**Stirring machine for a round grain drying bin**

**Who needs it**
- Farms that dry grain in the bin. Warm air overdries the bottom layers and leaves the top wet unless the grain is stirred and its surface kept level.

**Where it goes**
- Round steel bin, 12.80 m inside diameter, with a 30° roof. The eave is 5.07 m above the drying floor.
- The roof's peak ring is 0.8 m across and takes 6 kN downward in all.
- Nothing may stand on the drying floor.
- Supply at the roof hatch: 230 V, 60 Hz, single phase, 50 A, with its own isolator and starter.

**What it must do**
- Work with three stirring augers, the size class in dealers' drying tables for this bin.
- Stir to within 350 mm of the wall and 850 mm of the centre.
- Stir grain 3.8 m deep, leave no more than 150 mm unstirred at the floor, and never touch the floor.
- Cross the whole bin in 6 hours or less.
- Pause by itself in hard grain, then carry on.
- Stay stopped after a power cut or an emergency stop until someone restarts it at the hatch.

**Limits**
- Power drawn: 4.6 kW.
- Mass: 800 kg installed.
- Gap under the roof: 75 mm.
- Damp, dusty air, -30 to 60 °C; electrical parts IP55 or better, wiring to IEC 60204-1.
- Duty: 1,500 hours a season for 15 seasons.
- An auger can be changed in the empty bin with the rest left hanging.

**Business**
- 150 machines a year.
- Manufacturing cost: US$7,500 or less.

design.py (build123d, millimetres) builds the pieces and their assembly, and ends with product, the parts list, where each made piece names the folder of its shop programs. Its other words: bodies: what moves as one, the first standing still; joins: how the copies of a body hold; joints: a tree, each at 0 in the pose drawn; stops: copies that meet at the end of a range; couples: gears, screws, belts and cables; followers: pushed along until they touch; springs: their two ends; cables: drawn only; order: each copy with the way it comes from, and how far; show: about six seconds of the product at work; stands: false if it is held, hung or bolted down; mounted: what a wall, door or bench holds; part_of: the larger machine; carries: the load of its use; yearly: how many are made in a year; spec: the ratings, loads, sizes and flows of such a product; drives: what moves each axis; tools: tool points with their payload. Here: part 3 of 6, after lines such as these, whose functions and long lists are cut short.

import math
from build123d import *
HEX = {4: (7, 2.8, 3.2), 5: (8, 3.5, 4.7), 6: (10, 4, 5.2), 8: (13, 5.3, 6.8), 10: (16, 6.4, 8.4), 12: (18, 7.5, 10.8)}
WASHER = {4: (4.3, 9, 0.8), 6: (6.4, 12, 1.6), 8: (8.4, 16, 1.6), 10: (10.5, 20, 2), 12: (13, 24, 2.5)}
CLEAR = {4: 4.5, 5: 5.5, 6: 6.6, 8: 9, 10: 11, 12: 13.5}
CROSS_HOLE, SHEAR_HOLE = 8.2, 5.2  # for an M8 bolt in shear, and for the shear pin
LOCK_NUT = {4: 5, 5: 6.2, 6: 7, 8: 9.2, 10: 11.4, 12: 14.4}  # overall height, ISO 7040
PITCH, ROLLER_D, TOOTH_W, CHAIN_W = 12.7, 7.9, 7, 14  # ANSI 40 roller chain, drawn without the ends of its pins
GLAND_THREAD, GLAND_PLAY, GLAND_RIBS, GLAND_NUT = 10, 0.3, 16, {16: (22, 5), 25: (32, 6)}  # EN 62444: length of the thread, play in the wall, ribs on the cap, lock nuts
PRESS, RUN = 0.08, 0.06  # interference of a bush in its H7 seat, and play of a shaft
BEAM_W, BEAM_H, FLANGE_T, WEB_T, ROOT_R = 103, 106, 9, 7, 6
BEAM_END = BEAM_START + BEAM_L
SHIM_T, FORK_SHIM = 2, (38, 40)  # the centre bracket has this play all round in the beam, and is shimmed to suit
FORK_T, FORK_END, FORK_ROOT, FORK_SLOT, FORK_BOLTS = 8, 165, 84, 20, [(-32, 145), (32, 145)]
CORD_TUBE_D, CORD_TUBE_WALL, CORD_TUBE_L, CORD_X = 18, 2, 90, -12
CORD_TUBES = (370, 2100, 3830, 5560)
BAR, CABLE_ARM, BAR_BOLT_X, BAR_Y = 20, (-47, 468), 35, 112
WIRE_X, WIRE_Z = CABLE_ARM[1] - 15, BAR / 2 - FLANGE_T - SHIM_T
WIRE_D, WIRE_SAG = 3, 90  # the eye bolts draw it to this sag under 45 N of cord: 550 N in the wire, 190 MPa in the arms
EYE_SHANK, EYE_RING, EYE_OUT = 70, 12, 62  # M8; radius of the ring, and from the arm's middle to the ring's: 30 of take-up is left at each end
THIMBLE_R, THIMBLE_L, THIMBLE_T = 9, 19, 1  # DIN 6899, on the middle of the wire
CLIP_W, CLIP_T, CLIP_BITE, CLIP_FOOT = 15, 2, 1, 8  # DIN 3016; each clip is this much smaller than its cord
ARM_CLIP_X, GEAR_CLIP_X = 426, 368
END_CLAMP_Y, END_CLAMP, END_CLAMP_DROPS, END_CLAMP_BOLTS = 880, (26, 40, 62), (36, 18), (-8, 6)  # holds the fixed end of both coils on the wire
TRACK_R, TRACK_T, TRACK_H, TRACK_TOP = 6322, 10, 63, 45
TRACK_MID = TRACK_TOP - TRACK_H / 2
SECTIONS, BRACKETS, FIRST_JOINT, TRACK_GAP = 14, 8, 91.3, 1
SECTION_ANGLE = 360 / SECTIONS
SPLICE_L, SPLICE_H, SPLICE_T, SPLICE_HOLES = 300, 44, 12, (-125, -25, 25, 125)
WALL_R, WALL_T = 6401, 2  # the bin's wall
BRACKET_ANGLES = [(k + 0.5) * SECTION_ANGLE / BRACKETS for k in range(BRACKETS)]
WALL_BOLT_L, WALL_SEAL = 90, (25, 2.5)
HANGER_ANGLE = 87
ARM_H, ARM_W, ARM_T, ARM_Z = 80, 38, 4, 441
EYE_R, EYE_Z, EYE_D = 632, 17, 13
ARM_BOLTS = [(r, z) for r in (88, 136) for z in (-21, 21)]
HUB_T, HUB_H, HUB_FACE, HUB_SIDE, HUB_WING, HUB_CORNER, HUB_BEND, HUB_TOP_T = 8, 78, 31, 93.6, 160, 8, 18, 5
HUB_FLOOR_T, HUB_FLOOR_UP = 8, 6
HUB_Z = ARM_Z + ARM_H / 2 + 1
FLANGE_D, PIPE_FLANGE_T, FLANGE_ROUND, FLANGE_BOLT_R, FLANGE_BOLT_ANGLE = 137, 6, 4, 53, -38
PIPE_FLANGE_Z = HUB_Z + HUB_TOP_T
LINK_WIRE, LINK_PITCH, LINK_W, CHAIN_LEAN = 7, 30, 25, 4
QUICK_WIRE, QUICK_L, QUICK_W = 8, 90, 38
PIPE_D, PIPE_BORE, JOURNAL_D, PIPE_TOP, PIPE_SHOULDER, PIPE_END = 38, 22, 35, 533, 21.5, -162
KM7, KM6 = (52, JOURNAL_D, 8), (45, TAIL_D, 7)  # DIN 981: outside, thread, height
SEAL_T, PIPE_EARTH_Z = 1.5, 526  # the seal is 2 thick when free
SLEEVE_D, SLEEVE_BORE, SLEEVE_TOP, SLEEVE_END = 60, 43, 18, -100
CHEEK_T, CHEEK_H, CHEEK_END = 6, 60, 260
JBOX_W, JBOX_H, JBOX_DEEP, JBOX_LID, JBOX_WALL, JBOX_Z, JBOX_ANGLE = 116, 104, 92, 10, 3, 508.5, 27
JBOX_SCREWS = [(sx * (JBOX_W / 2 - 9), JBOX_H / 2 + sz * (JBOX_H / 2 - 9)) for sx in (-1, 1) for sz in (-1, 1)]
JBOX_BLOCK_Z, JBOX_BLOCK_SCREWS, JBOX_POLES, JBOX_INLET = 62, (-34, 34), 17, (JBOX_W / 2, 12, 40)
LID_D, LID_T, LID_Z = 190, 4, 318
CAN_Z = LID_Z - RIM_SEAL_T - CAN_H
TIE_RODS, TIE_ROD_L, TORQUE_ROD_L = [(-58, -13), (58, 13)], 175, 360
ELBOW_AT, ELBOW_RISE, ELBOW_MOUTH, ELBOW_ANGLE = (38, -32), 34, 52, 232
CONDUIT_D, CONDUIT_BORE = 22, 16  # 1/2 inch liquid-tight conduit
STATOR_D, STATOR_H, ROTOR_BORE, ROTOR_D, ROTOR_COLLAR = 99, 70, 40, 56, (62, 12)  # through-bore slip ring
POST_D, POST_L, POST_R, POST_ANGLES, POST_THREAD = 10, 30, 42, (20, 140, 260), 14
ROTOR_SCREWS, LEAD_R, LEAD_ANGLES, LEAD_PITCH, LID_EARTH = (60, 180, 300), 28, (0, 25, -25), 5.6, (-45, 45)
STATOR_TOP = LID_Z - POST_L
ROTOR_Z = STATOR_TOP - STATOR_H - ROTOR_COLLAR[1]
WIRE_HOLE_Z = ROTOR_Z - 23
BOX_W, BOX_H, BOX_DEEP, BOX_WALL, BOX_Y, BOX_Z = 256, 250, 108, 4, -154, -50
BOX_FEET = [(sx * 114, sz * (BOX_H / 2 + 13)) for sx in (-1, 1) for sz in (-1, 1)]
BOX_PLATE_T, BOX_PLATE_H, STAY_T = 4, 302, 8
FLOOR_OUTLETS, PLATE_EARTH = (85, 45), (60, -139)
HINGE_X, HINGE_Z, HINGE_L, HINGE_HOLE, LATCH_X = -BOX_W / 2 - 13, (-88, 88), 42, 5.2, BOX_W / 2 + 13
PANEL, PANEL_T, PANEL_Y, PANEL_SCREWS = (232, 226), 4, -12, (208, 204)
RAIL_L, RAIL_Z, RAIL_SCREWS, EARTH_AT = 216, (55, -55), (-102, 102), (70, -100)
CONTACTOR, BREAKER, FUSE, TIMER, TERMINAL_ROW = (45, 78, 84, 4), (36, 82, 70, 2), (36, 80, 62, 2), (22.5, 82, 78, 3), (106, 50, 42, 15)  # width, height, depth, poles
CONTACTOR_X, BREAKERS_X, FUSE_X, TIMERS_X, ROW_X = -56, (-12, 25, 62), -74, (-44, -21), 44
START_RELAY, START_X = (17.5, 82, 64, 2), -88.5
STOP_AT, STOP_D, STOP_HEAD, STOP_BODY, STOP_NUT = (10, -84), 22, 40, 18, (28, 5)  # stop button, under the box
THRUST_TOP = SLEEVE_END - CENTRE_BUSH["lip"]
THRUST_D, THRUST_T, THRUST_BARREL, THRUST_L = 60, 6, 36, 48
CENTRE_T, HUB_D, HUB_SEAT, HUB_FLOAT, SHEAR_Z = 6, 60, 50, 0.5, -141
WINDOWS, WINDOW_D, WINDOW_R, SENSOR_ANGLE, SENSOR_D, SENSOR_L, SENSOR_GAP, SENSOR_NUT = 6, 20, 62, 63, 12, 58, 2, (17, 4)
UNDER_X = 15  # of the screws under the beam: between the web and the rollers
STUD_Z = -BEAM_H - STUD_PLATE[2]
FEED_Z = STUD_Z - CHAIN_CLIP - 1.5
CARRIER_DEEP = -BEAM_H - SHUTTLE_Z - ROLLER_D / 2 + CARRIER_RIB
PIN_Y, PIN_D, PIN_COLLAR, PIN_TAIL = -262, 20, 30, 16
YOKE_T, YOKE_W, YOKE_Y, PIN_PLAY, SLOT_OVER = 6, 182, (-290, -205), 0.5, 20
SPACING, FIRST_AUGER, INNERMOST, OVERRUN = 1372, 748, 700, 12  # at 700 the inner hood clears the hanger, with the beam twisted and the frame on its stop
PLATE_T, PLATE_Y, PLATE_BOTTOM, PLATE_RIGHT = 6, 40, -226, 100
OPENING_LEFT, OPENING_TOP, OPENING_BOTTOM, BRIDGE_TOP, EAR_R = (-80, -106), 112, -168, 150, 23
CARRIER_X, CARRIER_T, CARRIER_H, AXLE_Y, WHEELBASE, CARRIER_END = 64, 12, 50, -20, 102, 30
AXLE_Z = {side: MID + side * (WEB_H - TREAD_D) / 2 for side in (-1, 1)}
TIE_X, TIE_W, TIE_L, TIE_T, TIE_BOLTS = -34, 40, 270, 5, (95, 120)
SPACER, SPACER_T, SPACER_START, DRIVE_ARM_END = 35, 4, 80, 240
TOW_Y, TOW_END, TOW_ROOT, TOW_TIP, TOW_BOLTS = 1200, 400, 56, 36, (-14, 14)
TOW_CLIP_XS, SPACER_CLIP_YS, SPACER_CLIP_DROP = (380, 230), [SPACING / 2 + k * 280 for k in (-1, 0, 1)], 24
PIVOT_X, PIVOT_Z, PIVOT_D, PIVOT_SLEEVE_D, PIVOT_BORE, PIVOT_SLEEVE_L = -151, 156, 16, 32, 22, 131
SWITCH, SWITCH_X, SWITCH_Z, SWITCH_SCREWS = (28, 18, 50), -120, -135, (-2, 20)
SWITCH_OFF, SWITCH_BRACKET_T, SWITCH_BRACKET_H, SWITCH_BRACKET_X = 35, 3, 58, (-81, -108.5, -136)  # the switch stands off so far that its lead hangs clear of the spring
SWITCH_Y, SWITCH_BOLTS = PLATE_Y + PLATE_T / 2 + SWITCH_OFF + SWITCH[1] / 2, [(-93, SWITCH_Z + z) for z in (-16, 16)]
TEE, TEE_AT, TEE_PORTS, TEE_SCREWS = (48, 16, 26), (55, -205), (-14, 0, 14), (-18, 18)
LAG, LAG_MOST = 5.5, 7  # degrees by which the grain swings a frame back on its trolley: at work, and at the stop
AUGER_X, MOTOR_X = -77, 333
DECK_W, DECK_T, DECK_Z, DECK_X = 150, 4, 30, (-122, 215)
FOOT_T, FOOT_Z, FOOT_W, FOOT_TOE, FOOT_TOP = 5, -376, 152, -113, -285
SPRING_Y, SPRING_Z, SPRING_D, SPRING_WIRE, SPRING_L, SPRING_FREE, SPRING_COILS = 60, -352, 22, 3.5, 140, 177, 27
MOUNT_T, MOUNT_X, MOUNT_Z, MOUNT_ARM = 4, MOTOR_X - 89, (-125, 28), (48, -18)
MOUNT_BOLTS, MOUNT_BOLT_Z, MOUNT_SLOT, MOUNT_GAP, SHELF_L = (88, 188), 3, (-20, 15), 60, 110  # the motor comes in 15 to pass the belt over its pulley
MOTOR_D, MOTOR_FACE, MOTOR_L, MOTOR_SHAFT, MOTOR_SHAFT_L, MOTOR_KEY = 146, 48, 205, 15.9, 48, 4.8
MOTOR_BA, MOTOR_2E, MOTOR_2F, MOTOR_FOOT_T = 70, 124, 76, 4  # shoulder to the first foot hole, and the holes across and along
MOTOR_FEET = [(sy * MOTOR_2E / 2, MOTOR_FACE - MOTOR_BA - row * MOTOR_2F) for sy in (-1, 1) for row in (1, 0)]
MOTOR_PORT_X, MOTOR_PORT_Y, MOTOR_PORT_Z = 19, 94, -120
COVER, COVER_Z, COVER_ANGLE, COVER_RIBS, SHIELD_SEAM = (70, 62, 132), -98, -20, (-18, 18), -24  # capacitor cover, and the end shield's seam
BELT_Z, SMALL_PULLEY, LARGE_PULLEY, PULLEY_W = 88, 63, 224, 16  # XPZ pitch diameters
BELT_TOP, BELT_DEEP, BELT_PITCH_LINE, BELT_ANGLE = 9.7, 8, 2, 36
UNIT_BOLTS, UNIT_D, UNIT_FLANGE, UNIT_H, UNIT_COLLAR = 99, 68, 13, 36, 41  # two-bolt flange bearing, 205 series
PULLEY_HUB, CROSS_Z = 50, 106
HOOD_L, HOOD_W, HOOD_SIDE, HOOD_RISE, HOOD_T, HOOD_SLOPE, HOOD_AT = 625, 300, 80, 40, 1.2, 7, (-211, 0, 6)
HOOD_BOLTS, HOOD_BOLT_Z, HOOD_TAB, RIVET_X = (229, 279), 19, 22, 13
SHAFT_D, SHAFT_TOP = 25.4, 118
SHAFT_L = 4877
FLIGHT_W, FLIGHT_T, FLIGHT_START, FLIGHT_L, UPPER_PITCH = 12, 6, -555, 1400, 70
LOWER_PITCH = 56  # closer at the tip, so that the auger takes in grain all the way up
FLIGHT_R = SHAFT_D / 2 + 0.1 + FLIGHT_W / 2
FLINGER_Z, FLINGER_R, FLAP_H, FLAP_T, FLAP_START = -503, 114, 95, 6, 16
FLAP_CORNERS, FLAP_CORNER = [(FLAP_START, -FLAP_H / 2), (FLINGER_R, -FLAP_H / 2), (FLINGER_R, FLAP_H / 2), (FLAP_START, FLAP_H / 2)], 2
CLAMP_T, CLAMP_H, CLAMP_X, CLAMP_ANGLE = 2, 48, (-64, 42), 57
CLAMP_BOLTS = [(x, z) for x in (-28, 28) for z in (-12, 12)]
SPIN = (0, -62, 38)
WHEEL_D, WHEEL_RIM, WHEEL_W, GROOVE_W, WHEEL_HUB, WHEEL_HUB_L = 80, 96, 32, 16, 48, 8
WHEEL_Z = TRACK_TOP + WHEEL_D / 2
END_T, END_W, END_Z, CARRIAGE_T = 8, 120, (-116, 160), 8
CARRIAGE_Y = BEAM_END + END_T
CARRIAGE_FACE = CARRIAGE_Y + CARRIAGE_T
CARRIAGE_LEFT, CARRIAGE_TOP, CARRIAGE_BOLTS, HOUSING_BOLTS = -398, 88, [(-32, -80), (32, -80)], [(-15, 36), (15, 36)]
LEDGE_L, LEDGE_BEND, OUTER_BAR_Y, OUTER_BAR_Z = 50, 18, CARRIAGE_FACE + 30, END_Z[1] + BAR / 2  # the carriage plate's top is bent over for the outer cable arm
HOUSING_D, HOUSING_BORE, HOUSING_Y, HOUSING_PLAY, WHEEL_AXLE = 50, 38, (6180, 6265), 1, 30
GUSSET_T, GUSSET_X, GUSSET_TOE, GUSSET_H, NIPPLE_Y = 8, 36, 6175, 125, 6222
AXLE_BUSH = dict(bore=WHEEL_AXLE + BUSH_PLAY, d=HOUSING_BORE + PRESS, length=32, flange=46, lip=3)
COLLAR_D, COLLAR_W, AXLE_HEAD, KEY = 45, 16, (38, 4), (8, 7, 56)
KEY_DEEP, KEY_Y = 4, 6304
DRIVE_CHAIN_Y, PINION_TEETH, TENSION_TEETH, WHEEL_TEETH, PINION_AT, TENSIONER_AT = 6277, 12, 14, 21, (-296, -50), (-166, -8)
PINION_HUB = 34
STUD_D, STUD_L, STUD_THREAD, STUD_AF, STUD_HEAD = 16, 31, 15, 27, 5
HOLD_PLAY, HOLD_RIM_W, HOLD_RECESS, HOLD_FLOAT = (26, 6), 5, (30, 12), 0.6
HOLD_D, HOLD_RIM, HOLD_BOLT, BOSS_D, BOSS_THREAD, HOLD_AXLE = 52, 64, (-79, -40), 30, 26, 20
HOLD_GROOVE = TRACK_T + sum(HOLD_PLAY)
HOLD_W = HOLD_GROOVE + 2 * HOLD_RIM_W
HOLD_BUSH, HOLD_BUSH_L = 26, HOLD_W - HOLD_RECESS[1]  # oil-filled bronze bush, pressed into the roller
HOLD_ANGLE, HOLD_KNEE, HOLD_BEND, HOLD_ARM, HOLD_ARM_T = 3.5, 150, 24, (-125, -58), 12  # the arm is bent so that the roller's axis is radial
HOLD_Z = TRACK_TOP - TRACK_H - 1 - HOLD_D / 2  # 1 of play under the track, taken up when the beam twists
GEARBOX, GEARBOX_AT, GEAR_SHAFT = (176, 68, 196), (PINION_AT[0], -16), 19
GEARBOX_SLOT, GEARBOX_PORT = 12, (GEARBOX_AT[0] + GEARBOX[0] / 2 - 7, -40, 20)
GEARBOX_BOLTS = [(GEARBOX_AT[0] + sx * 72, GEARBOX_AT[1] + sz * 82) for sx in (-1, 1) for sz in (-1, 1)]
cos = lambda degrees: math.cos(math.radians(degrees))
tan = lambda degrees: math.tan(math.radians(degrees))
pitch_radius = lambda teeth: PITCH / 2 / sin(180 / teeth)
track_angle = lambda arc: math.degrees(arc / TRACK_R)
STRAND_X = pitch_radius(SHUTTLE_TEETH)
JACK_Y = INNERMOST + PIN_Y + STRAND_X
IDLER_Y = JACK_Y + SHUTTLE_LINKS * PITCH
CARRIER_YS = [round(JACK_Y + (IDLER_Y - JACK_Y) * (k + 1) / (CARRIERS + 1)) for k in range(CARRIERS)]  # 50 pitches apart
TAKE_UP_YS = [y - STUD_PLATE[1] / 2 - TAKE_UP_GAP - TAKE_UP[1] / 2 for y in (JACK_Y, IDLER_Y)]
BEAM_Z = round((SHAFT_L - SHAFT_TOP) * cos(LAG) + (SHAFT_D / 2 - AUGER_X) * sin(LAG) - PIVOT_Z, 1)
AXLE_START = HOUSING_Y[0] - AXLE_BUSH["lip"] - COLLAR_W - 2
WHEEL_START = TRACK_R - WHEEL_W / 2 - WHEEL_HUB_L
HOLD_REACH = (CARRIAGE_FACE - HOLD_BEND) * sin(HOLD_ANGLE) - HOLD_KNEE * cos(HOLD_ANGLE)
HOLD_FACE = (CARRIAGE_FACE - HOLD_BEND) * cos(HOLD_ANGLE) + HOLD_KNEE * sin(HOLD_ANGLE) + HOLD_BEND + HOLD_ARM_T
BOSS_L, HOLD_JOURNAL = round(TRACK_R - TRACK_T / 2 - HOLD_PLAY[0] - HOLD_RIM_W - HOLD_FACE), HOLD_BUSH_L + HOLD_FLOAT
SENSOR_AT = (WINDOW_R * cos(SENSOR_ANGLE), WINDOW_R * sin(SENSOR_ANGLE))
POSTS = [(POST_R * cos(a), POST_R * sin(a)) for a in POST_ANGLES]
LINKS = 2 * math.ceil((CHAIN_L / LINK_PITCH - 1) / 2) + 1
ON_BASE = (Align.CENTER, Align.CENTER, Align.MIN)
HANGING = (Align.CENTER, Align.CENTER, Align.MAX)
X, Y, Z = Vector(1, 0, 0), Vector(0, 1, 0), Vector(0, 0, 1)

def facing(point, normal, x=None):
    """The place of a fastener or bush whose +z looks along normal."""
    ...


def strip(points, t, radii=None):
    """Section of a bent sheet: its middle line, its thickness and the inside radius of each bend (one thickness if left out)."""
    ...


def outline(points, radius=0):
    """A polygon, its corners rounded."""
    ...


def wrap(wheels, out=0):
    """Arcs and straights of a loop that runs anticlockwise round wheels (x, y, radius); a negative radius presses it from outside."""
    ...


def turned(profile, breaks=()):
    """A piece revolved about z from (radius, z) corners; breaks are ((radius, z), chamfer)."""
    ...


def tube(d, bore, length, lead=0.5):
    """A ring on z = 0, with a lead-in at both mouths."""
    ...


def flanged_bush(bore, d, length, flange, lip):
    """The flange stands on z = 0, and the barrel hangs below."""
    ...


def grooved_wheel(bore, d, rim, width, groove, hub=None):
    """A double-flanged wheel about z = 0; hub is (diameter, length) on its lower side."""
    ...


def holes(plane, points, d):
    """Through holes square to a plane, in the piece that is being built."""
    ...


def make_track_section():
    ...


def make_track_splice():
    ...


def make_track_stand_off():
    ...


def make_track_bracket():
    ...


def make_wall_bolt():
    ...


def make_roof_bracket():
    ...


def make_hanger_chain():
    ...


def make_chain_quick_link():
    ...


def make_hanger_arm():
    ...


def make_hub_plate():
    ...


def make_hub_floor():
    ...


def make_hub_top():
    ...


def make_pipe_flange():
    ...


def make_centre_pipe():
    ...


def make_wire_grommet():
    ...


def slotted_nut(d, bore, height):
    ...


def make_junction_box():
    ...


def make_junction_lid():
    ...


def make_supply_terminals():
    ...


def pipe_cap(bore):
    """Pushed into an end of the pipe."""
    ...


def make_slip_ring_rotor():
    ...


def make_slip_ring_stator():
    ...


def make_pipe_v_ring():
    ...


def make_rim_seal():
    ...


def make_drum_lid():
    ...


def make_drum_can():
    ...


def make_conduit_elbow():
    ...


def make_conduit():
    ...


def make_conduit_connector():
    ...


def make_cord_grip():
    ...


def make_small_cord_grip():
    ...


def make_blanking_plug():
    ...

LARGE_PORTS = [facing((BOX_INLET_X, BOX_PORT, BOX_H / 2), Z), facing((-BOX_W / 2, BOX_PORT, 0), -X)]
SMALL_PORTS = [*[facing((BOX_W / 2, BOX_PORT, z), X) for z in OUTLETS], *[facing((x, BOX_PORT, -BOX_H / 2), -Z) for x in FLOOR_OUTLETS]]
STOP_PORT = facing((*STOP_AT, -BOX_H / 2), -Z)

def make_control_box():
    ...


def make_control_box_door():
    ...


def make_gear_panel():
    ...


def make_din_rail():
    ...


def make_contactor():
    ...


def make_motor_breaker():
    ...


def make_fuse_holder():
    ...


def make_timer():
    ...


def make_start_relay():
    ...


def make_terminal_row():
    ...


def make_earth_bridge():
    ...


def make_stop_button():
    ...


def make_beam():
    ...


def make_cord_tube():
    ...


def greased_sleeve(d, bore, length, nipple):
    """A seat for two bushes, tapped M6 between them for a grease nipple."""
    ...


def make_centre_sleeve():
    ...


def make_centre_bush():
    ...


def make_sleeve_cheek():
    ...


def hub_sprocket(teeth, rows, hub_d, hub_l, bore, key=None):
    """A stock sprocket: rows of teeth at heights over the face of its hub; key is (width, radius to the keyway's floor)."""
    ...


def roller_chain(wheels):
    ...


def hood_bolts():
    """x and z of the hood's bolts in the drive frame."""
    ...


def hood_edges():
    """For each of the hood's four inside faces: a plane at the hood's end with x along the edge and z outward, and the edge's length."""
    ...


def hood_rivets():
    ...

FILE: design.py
def make_hood_end():
    inset = 2 * HOOD_T
    with BuildPart() as end:
        with BuildSketch(Plane.YZ):
            add(outline([(p.Y, p.Z) for p in [plane.origin - plane.x_dir * length / 2 for plane, length in hood_edges()]] + [(HOOD_W / 2 - HOOD_T, 0)]))
        extrude(amount=HOOD_T)
        for plane, length in hood_edges():
            with Locations(plane.location):
                Box(2 * length, 4 * HOOD_T, 2 * (inset + 2), mode=Mode.SUBTRACT)
        for plane, length in hood_edges():  # a riveting tab on each edge
            with BuildSketch(Plane(plane.origin, x_dir=plane.z_dir, z_dir=plane.z_dir.cross(X))):
                add(strip([(-inset - 3, HOOD_T / 2), (-HOOD_T / 2, HOOD_T / 2), (-HOOD_T / 2, HOOD_TAB)], HOOD_T))
            extrude(amount=length / 2 - 8, both=True)
        with Locations(*hood_rivets()):
            Cylinder(2.1, 6 * HOOD_T, mode=Mode.SUBTRACT)
    return end.part


def make_auger_motor():
    r, foot = MOTOR_D / 2, MOUNT_X - MOTOR_X
    with BuildPart() as motor:  # z = 0 is the face that the shaft leaves
        add(turned([(0, -MOTOR_L), (r - 8, -MOTOR_L), (r + 3, 11 - MOTOR_L), (r + 3, 45 - MOTOR_L), (r, 45 - MOTOR_L), (r, -14), (r - 10, -3), (26, -3), (26, 0),
                    (MOTOR_SHAFT / 2 + 0.05, 0), (MOTOR_SHAFT / 2 + 0.05, -30), (0, -30)]))
        with Locations((0, 0, SHIELD_SEAM)):
            add(tube(MOTOR_D + 2, MOTOR_D - 2, 1, 0), mode=Mode.SUBTRACT)
        with Locations((0, 0, -MOTOR_L)), PolarLocations(44, 12):  # fan grille
            Box(30, 8, 6, mode=Mode.SUBTRACT)
        middle = sum(z for _, z in MOTOR_FEET) / 4 - MOTOR_FACE
        with BuildSketch(Plane.XY.offset(middle)):  # rigid base
            add(outline([(foot, -78), (foot + MOTOR_FOOT_T, -78), (foot + MOTOR_FOOT_T, -46), (-50, -40), (-50, 40), (foot + MOTOR_FOOT_T, 46), (foot + MOTOR_FOOT_T, 78), (foot, 78)]))
        extrude(amount=52, both=True)
        with Locations(*[facing((foot, y, z - MOTOR_FACE), -X) for y, z in MOTOR_FEET]):
            Hole(CLEAR[8] / 2, MOTOR_FOOT_T)
        with BuildPart(mode=Mode.PRIVATE) as cover:  # capacitor cover
            with Locations((r + 10, 0, COVER_Z)):
                Box(*COVER)
            fillet(cover.edges().filter_by(Axis.Z).group_by(Axis.X)[-1], 26)
            fillet(cover.faces().sort_by(Axis.Z)[0].edges() + cover.faces().sort_by(Axis.Z)[-1].edges(), 4)
            with Locations(*[(r + 8, 0, COVER_Z + z) for z in COVER_RIBS]):
                Box(20, COVER[1] + 3, 3)
            with Locations(facing((r + 1.5, 0, COVER_Z + COVER[2] / 2 + 6), X)):  # its screwed tab
                Box(20, 16, 4, align=HANGING)
                add(pan_screw(2))
        add(cover.part, rotation=(0, 0, COVER_ANGLE))
        with Locations((0, MOTOR_PORT_Y - 8, MOTOR_PORT_Z)):  # terminal box
            Box(2 * MOTOR_PORT_X + 40, 56, 70, align=ON_BASE)
        with Locations(*[facing((x, MOTOR_PORT_Y, MOTOR_PORT_Z), -Z) for x in (-MOTOR_PORT_X, MOTOR_PORT_X)]):
            Hole(12.5, 20)
        with Locations((0, 0, -108)):  # rating plate
            Cylinder(r + 0.6, 84, arc_size=50, rotation=(0, 0, 232), align=(Align.MIN, Align.MIN, Align.CENTER))
    return motor.part


def keyed_shaft(d, length, key, key_length):
    """A motor's shaft with its key, out of the face at z = 0."""
    with BuildPart() as shaft:
        add(turned([(0, -30), (d / 2, -30), (d / 2, length), (0, length)], [((d / 2, length), 0.8)]))
        with Locations((d / 2 - 0.3, 0, length - 2)):
            Box(key, key, key_length, align=HANGING)
    return shaft.part


def make_auger_motor_shaft():
    return keyed_shaft(MOTOR_SHAFT, MOTOR_SHAFT_L, MOTOR_KEY, 28)


def v_groove(pitch_d):
    """The rim of an SPZ pulley about z = 0, from below upward."""
    top, half = pitch_d / 2 + BELT_PITCH_LINE, BELT_TOP / 2
    floor = half - 11 * tan(BELT_ANGLE / 2)
    return [(top, -PULLEY_W / 2), (top, -half), (top - 11, -floor), (top - 11, floor), (top, half), (top, PULLEY_W / 2)]


def make_motor_pulley():
    b = MOTOR_SHAFT / 2 + 0.01
    with BuildPart() as pulley:
        add(turned([(b, -22), (20, -22), (20, -PULLEY_W / 2), *v_groove(SMALL_PULLEY), (b, PULLEY_W / 2)]))
        Box(b + MOTOR_KEY / 2, MOTOR_KEY + 0.02, 60, align=(Align.MIN, Align.CENTER, Align.CENTER), mode=Mode.SUBTRACT)
        with Locations(facing((0, 0, -15), -Y)):
            Cylinder(3, 30, align=ON_BASE, mode=Mode.SUBTRACT)
    return pulley.part


def make_auger_pulley():
    b, hub, rim, w = SHAFT_D / 2 + 0.02, PULLEY_HUB / 2, LARGE_PULLEY / 2 - 15, PULLEY_W / 2
    low, high = DECK_Z + UNIT_H - BELT_Z, SHAFT_TOP - 2 - BELT_Z
    with BuildPart() as pulley:  # its hub stands on the upper bearing and carries the auger by the cross bolt
        add(turned([(b, low), (hub, low), (hub, -3), (rim, -3), (rim, -w), *v_groove(LARGE_PULLEY), (rim, w), (rim, 3), (hub, 3), (hub, high), (b, high)]))
        with PolarLocations((hub + rim) / 2, 6):
            Hole(22)
        holes(Plane.YZ, [(0, CROSS_Z - BELT_Z)], CROSS_HOLE)
    return pulley.part


def make_v_belt():
    wheels = [(AUGER_X, 0, LARGE_PULLEY / 2), (MOTOR_X, 0, SMALL_PULLEY / 2)]
    half, inner = BELT_TOP / 2, BELT_TOP / 2 - BELT_DEEP * tan(BELT_ANGLE / 2)
    with BuildPart() as belt:
        with BuildSketch(Plane.XZ):
            with Locations((MOTOR_X + SMALL_PULLEY / 2 + BELT_PITCH_LINE, 0)):
                add(outline([(0, -half), (0, half), (-BELT_DEEP, inner), (-BELT_DEEP, -inner)]))
        sweep(path=Wire(wrap(wheels)))
    return belt.part


def make_flange_bearing():
    with BuildPart() as housing:
        with BuildSketch():
            with BuildLine():
                add(wrap([(0, -UNIT_BOLTS / 2, 14), (0, 0, UNIT_D / 2), (0, UNIT_BOLTS / 2, 14), (0, 0, UNIT_D / 2)]))
            make_face()
        extrude(amount=UNIT_FLANGE)
        add(turned([(0, 0), (UNIT_D / 2 - 0.5, 0), (UNIT_D / 2 - 0.5, 20), (UNIT_D / 2 - 5, 25), (0, 25)]))
        Hole(17.05)
        with Locations((0, 0, 13)):
            Cylinder(21.05, 10.1, mode=Mode.SUBTRACT)
        holes(Plane.XY, [(0, y * UNIT_BOLTS / 2) for y in (-1, 1)], 12)
    return housing.part


def make_bearing_insert():
    b = SHAFT_D / 2 + 0.01
    with BuildPart() as ring:
        add(turned([(b, 2), (17, 2), (17, 8), (21, 8), (21, 18), (17, 18), (17, 26), (UNIT_COLLAR / 2, 26), (UNIT_COLLAR / 2, UNIT_H), (b, UNIT_H)]))
        with Locations(facing((0, 0, UNIT_H - 5), -X)):
            Cylinder(3, UNIT_COLLAR, align=ON_BASE, mode=Mode.SUBTRACT)
    return ring.part


# ======== Auger

def make_auger_shaft():
    with BuildPart() as shaft:  # from quenched and tempered bar
        with Locations((0, 0, SHAFT_TOP)):
            Cylinder(SHAFT_D / 2, SHAFT_L, align=HANGING)
        holes(Plane.YZ, [(0, CROSS_Z)], CROSS_HOLE)
    return shaft.part


def flight(pitch):
    """One length of right-handed flighting; a whole auger takes more strip than a bar holds."""
    with BuildPart() as coil:
        with BuildSketch(Plane.XZ):
            with Locations((FLIGHT_R, 0)):
                Rectangle(FLIGHT_W, FLIGHT_T)
        sweep(path=Wire([Edge.make_helix(pitch, pitch, FLIGHT_R, (0, 0, k * pitch)) for k in range(FLIGHT_L // pitch)]), is_frenet=True)
    return coil.part


def make_upper_flight():
    return flight(UPPER_PITCH)


def make_lower_flight():
    return flight(LOWER_PITCH)


def make_flinger_flap():
    with BuildPart() as flap:
        with BuildSketch():
            add(outline(FLAP_CORNERS, FLAP_CORNER))
        extrude(amount=FLAP_T / 2, both=True)
        holes(Plane.XY, [p for p in CLAMP_BOLTS if p[0] > 0], CLEAR[6])
    return flap.part


def make_flinger_clamp():
    flat, apex = (FLAP_T + CLAMP_T) / 2, (SHAFT_D + CLAMP_T) / 2 / cos(CLAMP_ANGLE)
    knee = (apex - flat) / tan(CLAMP_ANGLE)
    with BuildPart() as clamp:
        with BuildSketch():
            add(strip([(CLAMP_X[0], -flat), (-knee, -flat), (0, -apex), (knee, -flat), (CLAMP_X[1], -flat)], CLAMP_T, [CLAMP_T, SHAFT_D / 2, CLAMP_T]))
        extrude(amount=CLAMP_H / 2, both=True)
        ends = clamp.edges().filter_by(Axis.Y).group_by(Axis.X)
        fillet(ends[0] + ends[-1], 5)
        holes(Plane.XZ, CLAMP_BOLTS, CLEAR[6])
    return clamp.part


# ======== Wall carriage; in its plates y is up

def make_end_plate():
    with BuildPart() as plate:
        with BuildSketch():
            add(outline([(-END_W / 2, END_Z[0]), (END_W / 2, END_Z[0]), (END_W / 2, END_Z[1]), (-END_W / 2, END_Z[1])], 8))
        extrude(amount=END_T)
        holes(Plane.XY, [(0, WHEEL_Z)], HOUSING_D + HOUSING_PLAY)
        holes(Plane.XY, CARRIAGE_BOLTS + HOUSING_BOLTS, CLEAR[10])
    return plate.part


def make_carriage_plate():
    right, neck, ledge = END_W / 2, END_Z[1] - CARRIAGE_T - LEDGE_BEND - 4, END_Z[1] - CARRIAGE_T / 2
    with BuildPart() as plate:
        with BuildSketch() as face:
            add(outline([(CARRIAGE_LEFT, END_Z[0] - 4), (right, END_Z[0] - 4), (right, neck), (-right, neck), (-right - 45, CARRIAGE_TOP + 18), (CARRIAGE_LEFT, CARRIAGE_TOP)]))
            fillet(face.vertices().filter_by(lambda v: v.Y < neck - 1), 8)
            with Locations(*GEARBOX_BOLTS):
                SlotCenterToCenter(GEARBOX_SLOT, CLEAR[8], mode=Mode.SUBTRACT)  # chain tension
        extrude(amount=CARRIAGE_T)
        with BuildSketch(Plane.YZ):  # ledge
            add(strip([(neck, CARRIAGE_T / 2), (ledge, CARRIAGE_T / 2), (ledge, -LEDGE_L)], CARRIAGE_T, [LEDGE_BEND]))
        extrude(amount=right, both=True)
        holes(Plane.XZ, [(x, CARRIAGE_FACE - OUTER_BAR_Y) for x in (-BAR_BOLT_X, BAR_BOLT_X)], CROSS_HOLE)
        holes(Plane.XY, [(0, WHEEL_Z)], HOUSING_D + 0.3)
        holes(Plane.XY, [PINION_AT], GEAR_SHAFT + 15)
        holes(Plane.XY, [HOLD_BOLT, *CARRIAGE_BOLTS, *HOUSING_BOLTS], CLEAR[10])
        holes(Plane.XY, [TENSIONER_AT], 12)
    return plate.part


def make_housing_gusset():
    with BuildPart() as gusset:  # one on each side of the axle's housing; x runs along the beam, from the end plate
        with BuildSketch():
            add(outline([(GUSSET_TOE - BEAM_END, 0), (-6, 0), (0, 6), (0, GUSSET_H), (-8, GUSSET_H), (GUSSET_TOE - BEAM_END, 8)]))
        extrude(amount=GUSSET_T / 2, both=True)
    return gusset.part


def make_axle_housing():
    return greased_sleeve(HOUSING_D, HOUSING_BORE, HOUSING_Y[1] - HOUSING_Y[0], NIPPLE_Y - HOUSING_Y[0])


def make_axle_bush():
    return flanged_bush(**AXLE_BUSH)


def make_wheel_axle():
    r, head = WHEEL_AXLE / 2, TRACK_R + WHEEL_W / 2 - AXLE_START
    with BuildPart() as axle:  # from quenched and tempered bar
        add(turned([(0, 0), (r, 0), (r, head), (AXLE_HEAD[0] / 2, head), (AXLE_HEAD[0] / 2, head + AXLE_HEAD[1]), (0, head + AXLE_HEAD[1])], [((r, 0), 1)]))
        with BuildSketch(Plane.YZ.offset(r - KEY_DEEP)):
            with Locations((0, KEY_Y - AXLE_START)):
                SlotOverall(KEY[2], KEY[0], rotation=90)  # DIN 6885
        extrude(amount=KEY[1], mode=Mode.SUBTRACT)
    return axle.part


def make_wheel_key():
    with BuildPart() as key:
        with BuildSketch():
            SlotOverall(KEY[2], KEY[0])
        extrude(amount=KEY[1])
    return key.part


WHEEL_KEYWAY = (KEY[0] + 0.04, WHEEL_AXLE / 2 + KEY[1] - KEY_DEEP + 0.3)


def make_track_wheel():
    with BuildPart() as wheel:
        add(grooved_wheel(WHEEL_AXLE + 0.04, WHEEL_D, WHEEL_RIM, WHEEL_W, GROOVE_W, (WHEEL_HUB, WHEEL_HUB_L)))
        Box(WHEEL_KEYWAY[1], WHEEL_KEYWAY[0], 4 * WHEEL_W, align=(Align.MIN, Align.CENTER, Align.CENTER), mode=Mode.SUBTRACT)
    return wheel.part


def make_set_collar():
    with BuildPart() as collar:  # DIN 705
        add(tube(COLLAR_D, WHEEL_AXLE + 0.04, COLLAR_W))
        with Locations(facing((0, 0, COLLAR_W / 2), Y)):
            Cylinder(4, COLLAR_D, align=ON_BASE, mode=Mode.SUBTRACT)
    return collar.part


WHEEL_SPROCKET_Y = HOUSING_Y[1] + AXLE_BUSH["lip"] + 0.3
PINION_Y = DRIVE_CHAIN_Y - TOOTH_W / 2


def make_wheel_sprocket():
    return hub_sprocket(WHEEL_TEETH, [DRIVE_CHAIN_Y - WHEEL_SPROCKET_Y], 50, WHEEL_START - WHEEL_SPROCKET_Y, WHEEL_AXLE + 0.04, WHEEL_KEYWAY)


def make_motor_sprocket():
    return hub_sprocket(PINION_TEETH, [TOOTH_W / 2], PINION_HUB, 24, GEAR_SHAFT + 0.02, (MOTOR_KEY + 0.02, (GEAR_SHAFT + MOTOR_KEY) / 2))


def make_tension_sprocket():
    return hub_sprocket(TENSION_TEETH, [DRIVE_CHAIN_Y - CARRIAGE_FACE - 0.2], 36, STUD_L - 0.4, STUD_D)


def make_drive_chain():
    # seen from the wall, with x to the side of the trolleys' motors and y down
    return roller_chain([(x, -z, pitch_radius(n)) for (x, z), n in (((0, WHEEL_Z), WHEEL_TEETH), (TENSIONER_AT, TENSION_TEETH), (PINION_AT, PINION_TEETH))])


def make_hold_down_boss():
    r, end, core = (HOLD_AXLE - RUN) / 2, BOSS_L + HOLD_JOURNAL, 5.1
    # with the roller's journal; drilled through, and tapped M12 from both ends
    return turned([(6, 0), (BOSS_D / 2, 0), (BOSS_D / 2, BOSS_L), (r, BOSS_L), (r, end), (6, end), (6, end - BOSS_THREAD), (core, end - BOSS_THREAD), (core, BOSS_THREAD), (6, BOSS_THREAD)],
                  [((r, end), 0.8)])


def make_hold_down_arm():
    (low, high), (x, z), roller = HOLD_ARM, HOLD_BOLT, HOLD_KNEE + HOLD_REACH
    tip, knee = roller + 22, Axis((HOLD_KNEE, 0, HOLD_ARM_T + HOLD_BEND), -Y)
    with BuildSketch() as blank:
        add(outline([(x - 18, z + 18), (x - 18, z - 18), (x + 29, low), (tip - 60, low), (tip, low + 60), (tip, HOLD_Z + 22), (tip - 44, HOLD_Z + 22), (tip - 84, high),
                     (x + 54, high), (x + 18, z + 18)], 8))
        with Locations(HOLD_BOLT, *CARRIAGE_BOLTS):
            Circle(CLEAR[10] / 2, mode=Mode.SUBTRACT)
        with Locations((roller, HOLD_Z)):
            Circle(CLEAR[12] / 2, mode=Mode.SUBTRACT)
    root, reach = (split(blank.sketch, Plane.YZ.offset(HOLD_KNEE), keep) for keep in (Keep.BOTTOM, Keep.TOP))
    with BuildPart() as arm:  # its roller presses up under the track and takes the beam's twist
        extrude(root, amount=HOLD_ARM_T)
        revolve(arm.faces().sort_by(Axis.X)[-1], knee, HOLD_ANGLE)
        extrude(reach.rotate(knee, HOLD_ANGLE), amount=HOLD_ARM_T)
    return arm.part


def make_hold_down_roller():
    with BuildPart() as roller:
        add(grooved_wheel(HOLD_BUSH, HOLD_D, HOLD_RIM, HOLD_W, HOLD_GROOVE))
        with Locations((0, 0, HOLD_W / 2)):
            Hole(HOLD_RECESS[0] / 2, HOLD_RECESS[1])  # its bolt is sunk, to pass the track's brackets
    return roller.part


def make_gear_motor():
    w, deep, h = GEARBOX
    with BuildPart() as motor:  # y = 0 is its mounting face
        with BuildSketch(Plane.XZ):
            with Locations(GEARBOX_AT):
                RectangleRounded(w, h, 14)
        extrude(amount=14)
        with BuildSketch(Plane.XZ):
            with Locations(GEARBOX_AT):
                RectangleRounded(w - 14, h - 14, 24)
        extrude(amount=deep)
        fillet(motor.edges().group_by(Axis.Y)[0], 8)
        with Locations(facing((GEARBOX_AT[0] - 24, -deep, GEARBOX_AT[1] + 26), -Y)):
            add(turned([(0, 0), (50, 0), (50, 96), (47, 96), (47, 112), (38, 120), (0, 120)]))
        with Locations(facing((PINION_AT[0], 0, PINION_AT[1]), Y)):
            Hole(GEAR_SHAFT / 2 + 0.05, 30)
        with Locations(*[facing((x, 0, z), Y) for x, z in GEARBOX_BOLTS]):
            Hole(4, 14)
        with Locations(facing(GEARBOX_PORT, X)):
            Hole(8, 14)
    return motor.part


def make_gear_motor_shaft():
    return keyed_shaft(GEAR_SHAFT, PINION_Y + 24 - CARRIAGE_Y, MOTOR_KEY, 22)


# ======== Fasteners

def hexagon(d, height):
    with BuildPart() as head:
        with BuildSketch():
            RegularPolygon(HEX[d][0] / 2, 6, major_radius=False)
        extrude(amount=height)
    return head.part


def bolt(d, length):
    with BuildPart() as piece:
        add(hexagon(d, HEX[d][1]))
        Cylinder(d / 2, length, align=HANGING)
    return piece.part


def nut(d, lock=True):
    with BuildPart() as piece:
        add(hexagon(d, HEX[d][2]))
        if lock:
            Cylinder(0.45 * HEX[d][0], LOCK_NUT[d], align=ON_BASE)
        Hole(d / 2)
    return piece.part


def washer(d):
    return tube(WASHER[d][1], WASHER[d][0], WASHER[d][2], 0)


def round_head_screw(d, length, head, high):
    return turned([(0, -length), (d / 2, -length), (d / 2, 0), (head / 2, 0), (head / 2, 0.3 * high), (0.3 * head, high), (0.15 * head, high), (0.15 * head, high / 2), (0, high / 2)])

def pan_screw(length):
    return round_head_screw(4, length, 8, 3.1)


def rod(d, length):
    """Threaded rod or set screw, from z = 0 down."""
    return turned([(0, 0), (0, -length), (d / 2, -length), (d / 2, 0)], [((d / 2, -length), 0.6)])


def rivet():
    grip = 2 * HOOD_T
    return turned([(0, -grip - 2.2), (2, -grip - 1.7), (3.5, -grip), (2, -grip), (2, 0), (3.5, 0), (2, 1.7), (0, 2.2)])


def thin_nut(d, across_flats, height):
    with BuildPart() as piece:
        with BuildSketch():
            RegularPolygon(across_flats / 2, 6, major_radius=False)
            Circle(d / 2, mode=Mode.SUBTRACT)
        extrude(amount=height)
    return piece.part


def wire_z(y):
    """Height of the carrying wire, which sags."""
    along = (y - BAR_Y) / (OUTER_BAR_Y - BAR_Y)
    return WIRE_Z + (OUTER_BAR_Z - WIRE_Z) * along - 4 * WIRE_SAG * along * (1 - along)


# ======== Frames in which the pieces are placed

TOP = Pos(0, 0, BEAM_Z)
HOOD = Pos(*HOOD_AT) * Rot(0, -HOOD_SLOPE, 0)
HOOD_ENDS = [Pos(), Pos(HOOD_L, 0, 0) * Rot(0, 0, 180)]
TROLLEYS = [TOP * Pos(0, FIRST_AUGER + k * SPACING, 0) for k in range(3)]
SWINGS = [t * Pos(PIVOT_X, 0, PIVOT_Z) * Rot(0, -LAG, 0) for t in TROLLEYS]
AUGERS = [s * Pos(AUGER_X, 0, 0) * Rot(0, 0, a) for s, a in zip(SWINGS, SPIN)]
MOTORS = [s * Pos(MOTOR_X, 0, MOTOR_FACE) for s in SWINGS]
MOTOR_PORTS = [m * facing((x, MOTOR_PORT_Y, MOTOR_PORT_Z), -Z) for m in MOTORS for x in (MOTOR_PORT_X, -MOTOR_PORT_X)]
SWITCHES = [t * Pos(SWITCH_X, SWITCH_Y, SWITCH_Z) for t in TROLLEYS]
SIDES = (-1, 1)
ROLLERS = [t * facing((0, y, AXLE_Z[x]), X * x) for t in TROLLEYS for x in SIDES for y in (AXLE_Y, AXLE_Y + WHEELBASE)]
SPRINGS = [s * facing((0, y * SPRING_Y, SPRING_Z), X) for s in SWINGS for y in SIDES]
# upper and lower bearing of each auger: the face that it is bolted to, and the thickness of that plate
UNITS = [(facing((0, 0, DECK_Z), Z), DECK_T), (facing((0, 0, FOOT_Z - FOOT_T), -Z), FOOT_T)]
HOUSINGS = [(s * Pos(AUGER_X, 0, 0) * unit, t) for s in SWINGS for unit, t in UNITS]
INSERTS = [a * unit for a in AUGERS for unit, _ in UNITS]
FLINGERS = [a * Pos(0, 0, FLINGER_Z) for a in AUGERS]
TOW = TROLLEYS[0] * Pos(0, TOW_Y, OPENING_BOTTOM)
TIE_HOLES = [t * Pos(TIE_X, side * y, OPENING_BOTTOM) for t in TROLLEYS for side in SIDES for y in TIE_BOLTS][:-2] + [TOW * Pos(TIE_X, y, 0) for y in TOW_BOLTS]
ARMS = [TOP * Rot(0, 0, HANGER_ANGLE + 120 * k) for k in range(3)]
# each chain, from the outside of its lower quick link upward
CHAINS = [a * Pos(EYE_R, -ARM_T / 2, ARM_Z + EYE_Z + EYE_D / 2 - 0.5) * Rot(0, -CHAIN_LEAN, 0) * Pos(0, 0, -QUICK_WIRE) for a in ARMS]
CHAIN_START = QUICK_L - QUICK_WIRE - LINK_WIRE
UPPER_LINK = CHAIN_START + LINKS * LINK_PITCH + LINK_WIRE - QUICK_WIRE
JOINTS = [TOP * Rot(0, 0, FIRST_JOINT + k * SECTION_ANGLE) * Pos(0, 0, TRACK_MID) for k in range(SECTIONS)]
SPLICE_BOLTS = [j * Rot(0, 0, track_angle(s)) for j in JOINTS for s in SPLICE_HOLES]
FLANGE_BOLTS = [a * Rot(0, 0, FLANGE_BOLT_ANGLE) * Pos(FLANGE_BOLT_R, 0, 0) for a in ARMS]
JBOX = TOP * Pos(0, 0, JBOX_Z) * Rot(0, 0, JBOX_ANGLE)
JBLOCK = JBOX * facing((0, JBOX_DEEP / 2 - JBOX_WALL - 10, JBOX_BLOCK_Z), -Y)
BOX = TOP * Pos(0, BOX_Y, BOX_Z)
GEAR = BOX * facing((0, PANEL_Y, 0), -Y)
RAILS = [GEAR * Pos(0, z, PANEL_T) for z in RAIL_Z]
STUDS = [TOP * facing((0, y, STUD_Z), -Z) for y in (JACK_Y, IDLER_Y)]
TAKE_UPS = [TOP * Pos(0, y, -BEAM_H) for y in TAKE_UP_YS]
CHAIN_CARRIERS = [TOP * facing((0, y, -BEAM_H), -Y) for y in CARRIER_YS]
CARRIER_SCREWS = [TOP * facing((x * UNDER_X, y, -BEAM_H - CARRIER_DEEP), -Z) for y in CARRIER_YS for x in SIDES]
PIN = TROLLEYS[0] * Pos(-STRAND_X, PIN_Y, OPENING_BOTTOM + YOKE_T)
outward = lambda x, y, z: TOP * facing((x, y, z), Y)
upright = lambda y: TOP * facing((0, y, 0), -Y)
AXLE = lambda y: outward(0, y, WHEEL_Z)
PINION = lambda y: outward(PINION_AT[0], y, PINION_AT[1])
TENSIONER = outward(TENSIONER_AT[0], CARRIAGE_FACE, TENSIONER_AT[1])
HOLD = Rot(0, 0, -HOLD_ANGLE) * outward(0, HOLD_FACE, HOLD_Z)
CABLE_ARMS = [TOP * Pos(0, y, z - BAR / 2) for y, z in ((BAR_Y, WIRE_Z), (OUTER_BAR_Y, OUTER_BAR_Z))]
FLIP = Rot(180, 0, 0)
up = lambda z: Pos(0, 0, z)
# the wire's two ends, with y toward the span
WIRE_ENDS = [arm * Pos(WIRE_X, 0, BAR / 2) * Rot(0, 0, a) for arm, a in zip(CABLE_ARMS, (0, 180))]
THIMBLES = [end * Pos(0, EYE_OUT + math.sqrt((EYE_RING - 4) ** 2 - (WIRE_D / 2 + THIMBLE_T) ** 2) + THIMBLE_R - WIRE_D / 2 - THIMBLE_T, 0) for end in WIRE_ENDS]
COIL_CLAMP = TOP * Pos(WIRE_X, END_CLAMP_Y, wire_z(END_CLAMP_Y))
# Faces that take a motor cord's clip; the switch cord's lies back to back on it. The first spacer has the incoming cords inside its angle, and the outgoing ones outside.
ARM_CLIP, GEAR_CLIP = (CABLE_ARMS[0] * Pos(x, 0, BAR) * Rot(0, 0, -90) for x in (ARM_CLIP_X, GEAR_CLIP_X))
TOW_CLIPS = [TOW * Pos(x, 0, TIE_T) * Rot(0, 0, 180) for x in TOW_CLIP_XS]
spacer_faces = lambda k, side: [TROLLEYS[k] * facing((TIE_X - SPACER / 2 - 2 + SPACER_T * (side > 0), y, OPENING_BOTTOM - SPACER_CLIP_DROP), X * side, Y * -side) for y in SPACER_CLIP_YS]
MOTOR_CLIPS, LOOP_CLIPS = [ARM_CLIP, *TOW_CLIPS, *spacer_faces(0, 1)], spacer_faces(0, -1) + spacer_faces(1, 1)
BACK_TO_BACK = up(CLIP_T) * Rot(0, 0, 180)
# each bolt's head and nut
CLIP_BOLTS = [(face * up(2 * CLIP_T), face * up(-under) * FLIP) for faces, under in ((TOW_CLIPS, TIE_T), (spacer_faces(0, 1), SPACER_T + 2 * CLIP_T), (spacer_faces(1, 1), SPACER_T)) for face in faces]
# on the inside of the wall, with x outward
STAND_OFFS = [j * Rot(0, 0, a) * Pos(WALL_R, 0, 0) for j in JOINTS for a in BRACKET_ANGLES]
FORKS = [TOP * up(z) for z in (-FLANGE_T - SHIM_T - FORK_T, FLANGE_T + SHIM_T - BEAM_H)]
TEES = [t * Pos(TEE_AT[0], PLATE_Y + (PLATE_T + TEE[1]) / 2, TEE_AT[1]) for t in TROLLEYS]
ELBOW = TOP * Pos(*ELBOW_AT, LID_Z + LID_T) * Rot(0, 0, ELBOW_ANGLE)
SENSOR = TOP * Pos(*SENSOR_AT, FEED_Z + CENTRE_T / 2 + SENSOR_GAP)
GEAR_PORT = TOP * Pos(0, CARRIAGE_Y, 0) * facing(GEARBOX_PORT, X)
# earth screws: on the gear panel, the drum's lid, the box plate and the fixed pipe
EARTHS = [GEAR * Pos(*EARTH_AT, PANEL_T), TOP * Pos(*LID_EARTH, LID_Z) * FLIP, BOX * facing((PLATE_EARTH[0], 0, PLATE_EARTH[1]), -Y),
          JBOX * facing((0, -JOURNAL_D / 2, PIPE_EARTH_Z - JBOX_Z), -Y)]
SWITCH_FIXINGS = [t * facing((x, PLATE_Y + PLATE_T / 2 + SWITCH_BRACKET_T, z), Y) for t in TROLLEYS for x, z in SWITCH_BOLTS]
HOOD_FIXINGS = [s * facing((x, y * HOOD_W / 2, z), Y * y) for s in SWINGS for y in SIDES for x, z in hood_bolts()]
MOUNT_FIXINGS = [s * facing((x, y * (DECK_W / 2 + MOUNT_T), MOUNT_BOLT_Z), Y * y) for s in SWINGS for y in SIDES for x in MOUNT_BOLTS]

if __name__ == "__main__":
    copies = lambda piece, places: [place * piece for place in places]
    assembly = Compound(children=[
        *copies(make_track_section(), JOINTS),  # Track section
        *copies(make_track_stand_off(), [p * facing((0, 0, 0), -X) for p in STAND_OFFS]),  # Track stand-off
        *copies(make_track_bracket(), [p * facing((0, 0, 0), -Y) for p in STAND_OFFS]),  # Track bracket
        *copies(make_wall_bolt(), [p * facing((WALL_T + WALL_SEAL[1], 0, 0), X) for p in STAND_OFFS]),  # Wall bolt
        *copies(make_track_splice(), JOINTS),  # Track splice
        *copies(round_head_screw(10, 35, 17.5, 5.5), [p * facing((TRACK_R - TRACK_T / 2 - 0.08, 0, 0), -X) for p in SPLICE_BOLTS]),  # Splice screw
        *copies(nut(10), [p * facing((TRACK_R + TRACK_T / 2 + SPLICE_T, 0, 0), X) for p in SPLICE_BOLTS]),  # Splice nut

        *copies(make_roof_bracket(), [c * up(UPPER_LINK + QUICK_L - QUICK_WIRE - 0.9) * Rot(0, CHAIN_LEAN, 0) * up((EYE_D + 1) / 2) for c in CHAINS]),  # Roof bracket
        *copies(make_hanger_chain(), [c * up(CHAIN_START) for c in CHAINS]),  # Hanger chain
        *copies(make_chain_quick_link(), [c * end for end in (Rot(0, 0, 90), up(UPPER_LINK) * Rot(0, 0, 90)) for c in CHAINS]),  # Chain quick link
        *copies(make_hanger_arm(), [a * up(ARM_Z) for a in ARMS]),  # Hanger arm
        *copies(make_hub_plate(), [a * up(HUB_Z) for a in ARMS]),  # Hub plate
        ARMS[0] * up(HUB_Z) * make_hub_top(),  # Hub top-1
        ARMS[0] * up(HUB_Z - HUB_H + HUB_FLOOR_UP) * make_hub_floor(),  # Hub floor-1
        *copies(bolt(10, 25), [a * facing((r, -ARM_T, ARM_Z + z), -Y) for a in ARMS for r, z in ARM_BOLTS]),  # Arm bolt
        *copies(nut(10), [a * facing((r, HUB_T, ARM_Z + z), Y) for a in ARMS for r, z in ARM_BOLTS]),  # Arm nut
        TOP * make_centre_pipe(),  # Centre pipe-1
        ARMS[0] * up(PIPE_FLANGE_Z) * make_pipe_flange(),  # Pipe flange-1
        *copies(bolt(10, 25), [p * up(PIPE_FLANGE_Z + PIPE_FLANGE_T) for p in FLANGE_BOLTS]),  # Flange bolt
        *copies(nut(10), [p * up(HUB_Z) * FLIP for p in FLANGE_BOLTS]),  # Flange nut
        *copies(slotted_nut(*KM7), [TOP * up(z) for z in (JBOX_Z - SEAL_T - KM7[2], JBOX_Z + JBOX_WALL)]),  # Pipe nut
        TOP * up(THRUST_TOP - THRUST_L - KM6[2]) * slotted_nut(*KM6),  # Collar nut-1
        TOP * up(JBOX_Z - SEAL_T) * tube(*KM7[:2], SEAL_T, 0),  # Pipe seal-1
        TOP * up(PIPE_TOP) * pipe_cap(CONDUIT_BORE),  # Wire bushing-1
        TOP * up(PIPE_END) * FLIP * pipe_cap(0),  # Pipe plug-1
        JBOX * make_junction_box(),  # Junction box-1
        JBOX * Pos(0, -JBOX_DEEP / 2, 0) * make_junction_lid(),  # Junction lid-1
        *copies(pan_screw(16), [JBOX * facing((x, 3 - JBOX_DEEP / 2 - JBOX_LID, z), -Y) for x, z in JBOX_SCREWS]),  # Junction lid screw
        JBLOCK * make_supply_terminals(),  # Supply terminals-1
        *copies(pan_screw(12), [JBLOCK * Pos(x, 0, 4) for x in JBOX_BLOCK_SCREWS]),  # Terminal screw
        *copies(make_conduit_connector(), [BOX * LARGE_PORTS[0], JBOX * facing(JBOX_INLET, X)]),  # Conduit connector
        *copies(make_cord_grip(), [BOX * LARGE_PORTS[1], *MOTOR_PORTS[:-1]]),  # Cord grip
        MOTOR_PORTS[-1] * make_blanking_plug(),  # Blanking plug-1
        *copies(thin_nut(25, *GLAND_NUT[25]), [*[BOX * p * FLIP * up(BOX_WALL) for p in LARGE_PORTS], JBOX * facing(JBOX_INLET, -X) * up(JBOX_WALL), ELBOW * FLIP * up(LID_T)]),  # Gland nut
        *copies(make_small_cord_grip(), [*[BOX * p for p in SMALL_PORTS], GEAR_PORT]),  # Small cord grip
        *copies(thin_nut(16, *GLAND_NUT[16]), [BOX * p * FLIP * up(BOX_WALL) for p in SMALL_PORTS]),  # Small gland nut
        *copies(washer(4), EARTHS),  # Earth washer
        *copies(pan_screw(5), [p * up(WASHER[4][2]) for p in EARTHS]),  # Earth screw

        TOP * up(ROTOR_Z) * make_slip_ring_rotor(),  # Slip ring rotor-1
        TOP * up(STATOR_TOP) * make_slip_ring_stator(),  # Slip ring stator-1
        *copies(rod(6, 12), [TOP * Rot(0, 0, a) * facing((PIPE_D / 2 + 12, 0, ROTOR_Z + ROTOR_COLLAR[1] / 2), X) for a in ROTOR_SCREWS]),  # Rotor set screw
        TOP * facing((PIPE_BORE / 2 - 3, 0, WIRE_HOLE_Z), X) * make_wire_grommet(),  # Wire grommet-1
        *copies(tube(POST_D, WASHER[4][0] + 1, POST_L, 0), [TOP * Pos(*at, STATOR_TOP) for at in POSTS]),  # Stator post
        *copies(bolt(5, 45), [TOP * Pos(*at, LID_Z + LID_T) for at in POSTS]),  # Post screw
        TOP * up(LID_Z) * make_drum_lid(),  # Drum lid-1
        TOP * up(LID_Z) * make_rim_seal(),  # Rim seal-1
        TOP * up(CAN_Z) * make_drum_can(),  # Drum can-1
        *copies(make_pipe_v_ring(), [TOP * up(LID_Z + LID_T), TOP * up(CAN_Z) * FLIP]),  # Pipe V-ring
        *copies(rod(6, TIE_ROD_L), [TOP * Pos(x, y, LID_Z + LID_T + 11) for x, y in TIE_RODS]),  # Drum rod
        *copies(nut(6), [TOP * Pos(x, y, 0) * end for end in (up(LID_Z + LID_T), up(CAN_Z) * FLIP) for x, y in TIE_RODS]),  # Drum nut
        TOP * Pos(*SENSOR_AT, LID_Z + LID_T + 12) * rod(8, TORQUE_ROD_L),  # Torque rod-1
        *copies(nut(8), [TOP * Pos(*SENSOR_AT, 0) * end for end in (up(LID_Z + LID_T), up(CAN_Z) * FLIP)]),  # Torque rod nut
        ELBOW * make_conduit_elbow(),  # Conduit elbow-1
        TOP * make_conduit(),  # Conduit-1

        BOX * make_control_box(),  # Control box-1
        BOX * make_control_box_door(),  # Control box door-1
        *copies(bolt(5, 50), [BOX * Pos(HINGE_X, -BOX_DEEP, z + HINGE_L / 2) for z in HINGE_Z]),  # Hinge screw
        *copies(nut(5), [BOX * Pos(HINGE_X, -BOX_DEEP, z - HINGE_L / 2) * FLIP for z in HINGE_Z]),  # Hinge nut
        BOX * facing((LATCH_X, -BOX_DEEP - 7, 0), -Y) * pan_screw(16),  # Door screw-1
        *copies(bolt(6, 20), [BOX * facing((x, -BOX_WALL, z), -Y) for x, z in BOX_FEET]),  # Box bolt
        *copies(nut(6), [BOX * facing((x, BOX_PLATE_T, z), Y) for x, z in BOX_FEET]),  # Box nut
        GEAR * make_gear_panel(),  # Gear panel-1
        *copies(pan_screw(10), [GEAR * Pos(x * PANEL_SCREWS[0] / 2, z * PANEL_SCREWS[1] / 2, PANEL_T) for x in SIDES for z in SIDES]),  # Panel screw
        *copies(make_din_rail(), RAILS),  # DIN rail
        *copies(pan_screw(6), [r * Pos(x, 0, 1) for r in RAILS for x in RAIL_SCREWS]),  # Rail screw
        RAILS[0] * Pos(CONTACTOR_X, 0, 0) * make_contactor(),  # Contactor-1
        RAILS[0] * Pos(START_X, 0, 0) * make_start_relay(),  # Start relay-1
        *copies(make_motor_breaker(), [RAILS[0] * Pos(x, 0, 0) for x in BREAKERS_X]),  # Motor breaker
        RAILS[1] * Pos(FUSE_X, 0, 0) * make_fuse_holder(),  # Fuse holder-1
        RAILS[1] * Pos(TIMERS_X[0], 0, 0) * make_timer(),  # Restart timer-1
        RAILS[1] * Pos(TIMERS_X[1], 0, 0) * make_timer(),  # Stall timer-1
        RAILS[1] * Pos(ROW_X, 0, 0) * make_terminal_row(),  # Terminal row-1
        RAILS[1] * Pos(ROW_X, 0, 4 + TERMINAL_ROW[2]) * make_earth_bridge(),  # Earth bridge-1
        BOX * STOP_PORT * make_stop_button(),  # Stop button-1
        BOX * STOP_PORT * FLIP * up(BOX_WALL) * thin_nut(STOP_D, *STOP_NUT),  # Stop button nut-1

        TOP * make_beam(),  # Beam-1
        *copies(make_cord_tube(), [outward(CORD_X, y, CORD_TUBE_D / 2) for y in CORD_TUBES]),  # Cord tube
        TOP * up(SLEEVE_END) * make_centre_sleeve(),  # Centre sleeve-1
        *copies(make_centre_bush(), [TOP * up(SLEEVE_TOP), TOP * up(SLEEVE_END) * FLIP]),  # Centre bush
        *copies(make_sleeve_cheek(), [TOP * facing((x, 0, 0), X) for x in (-WEB_T / 2 - SHIM_T - CHEEK_T, WEB_T / 2 + SHIM_T)]),  # Sleeve cheek
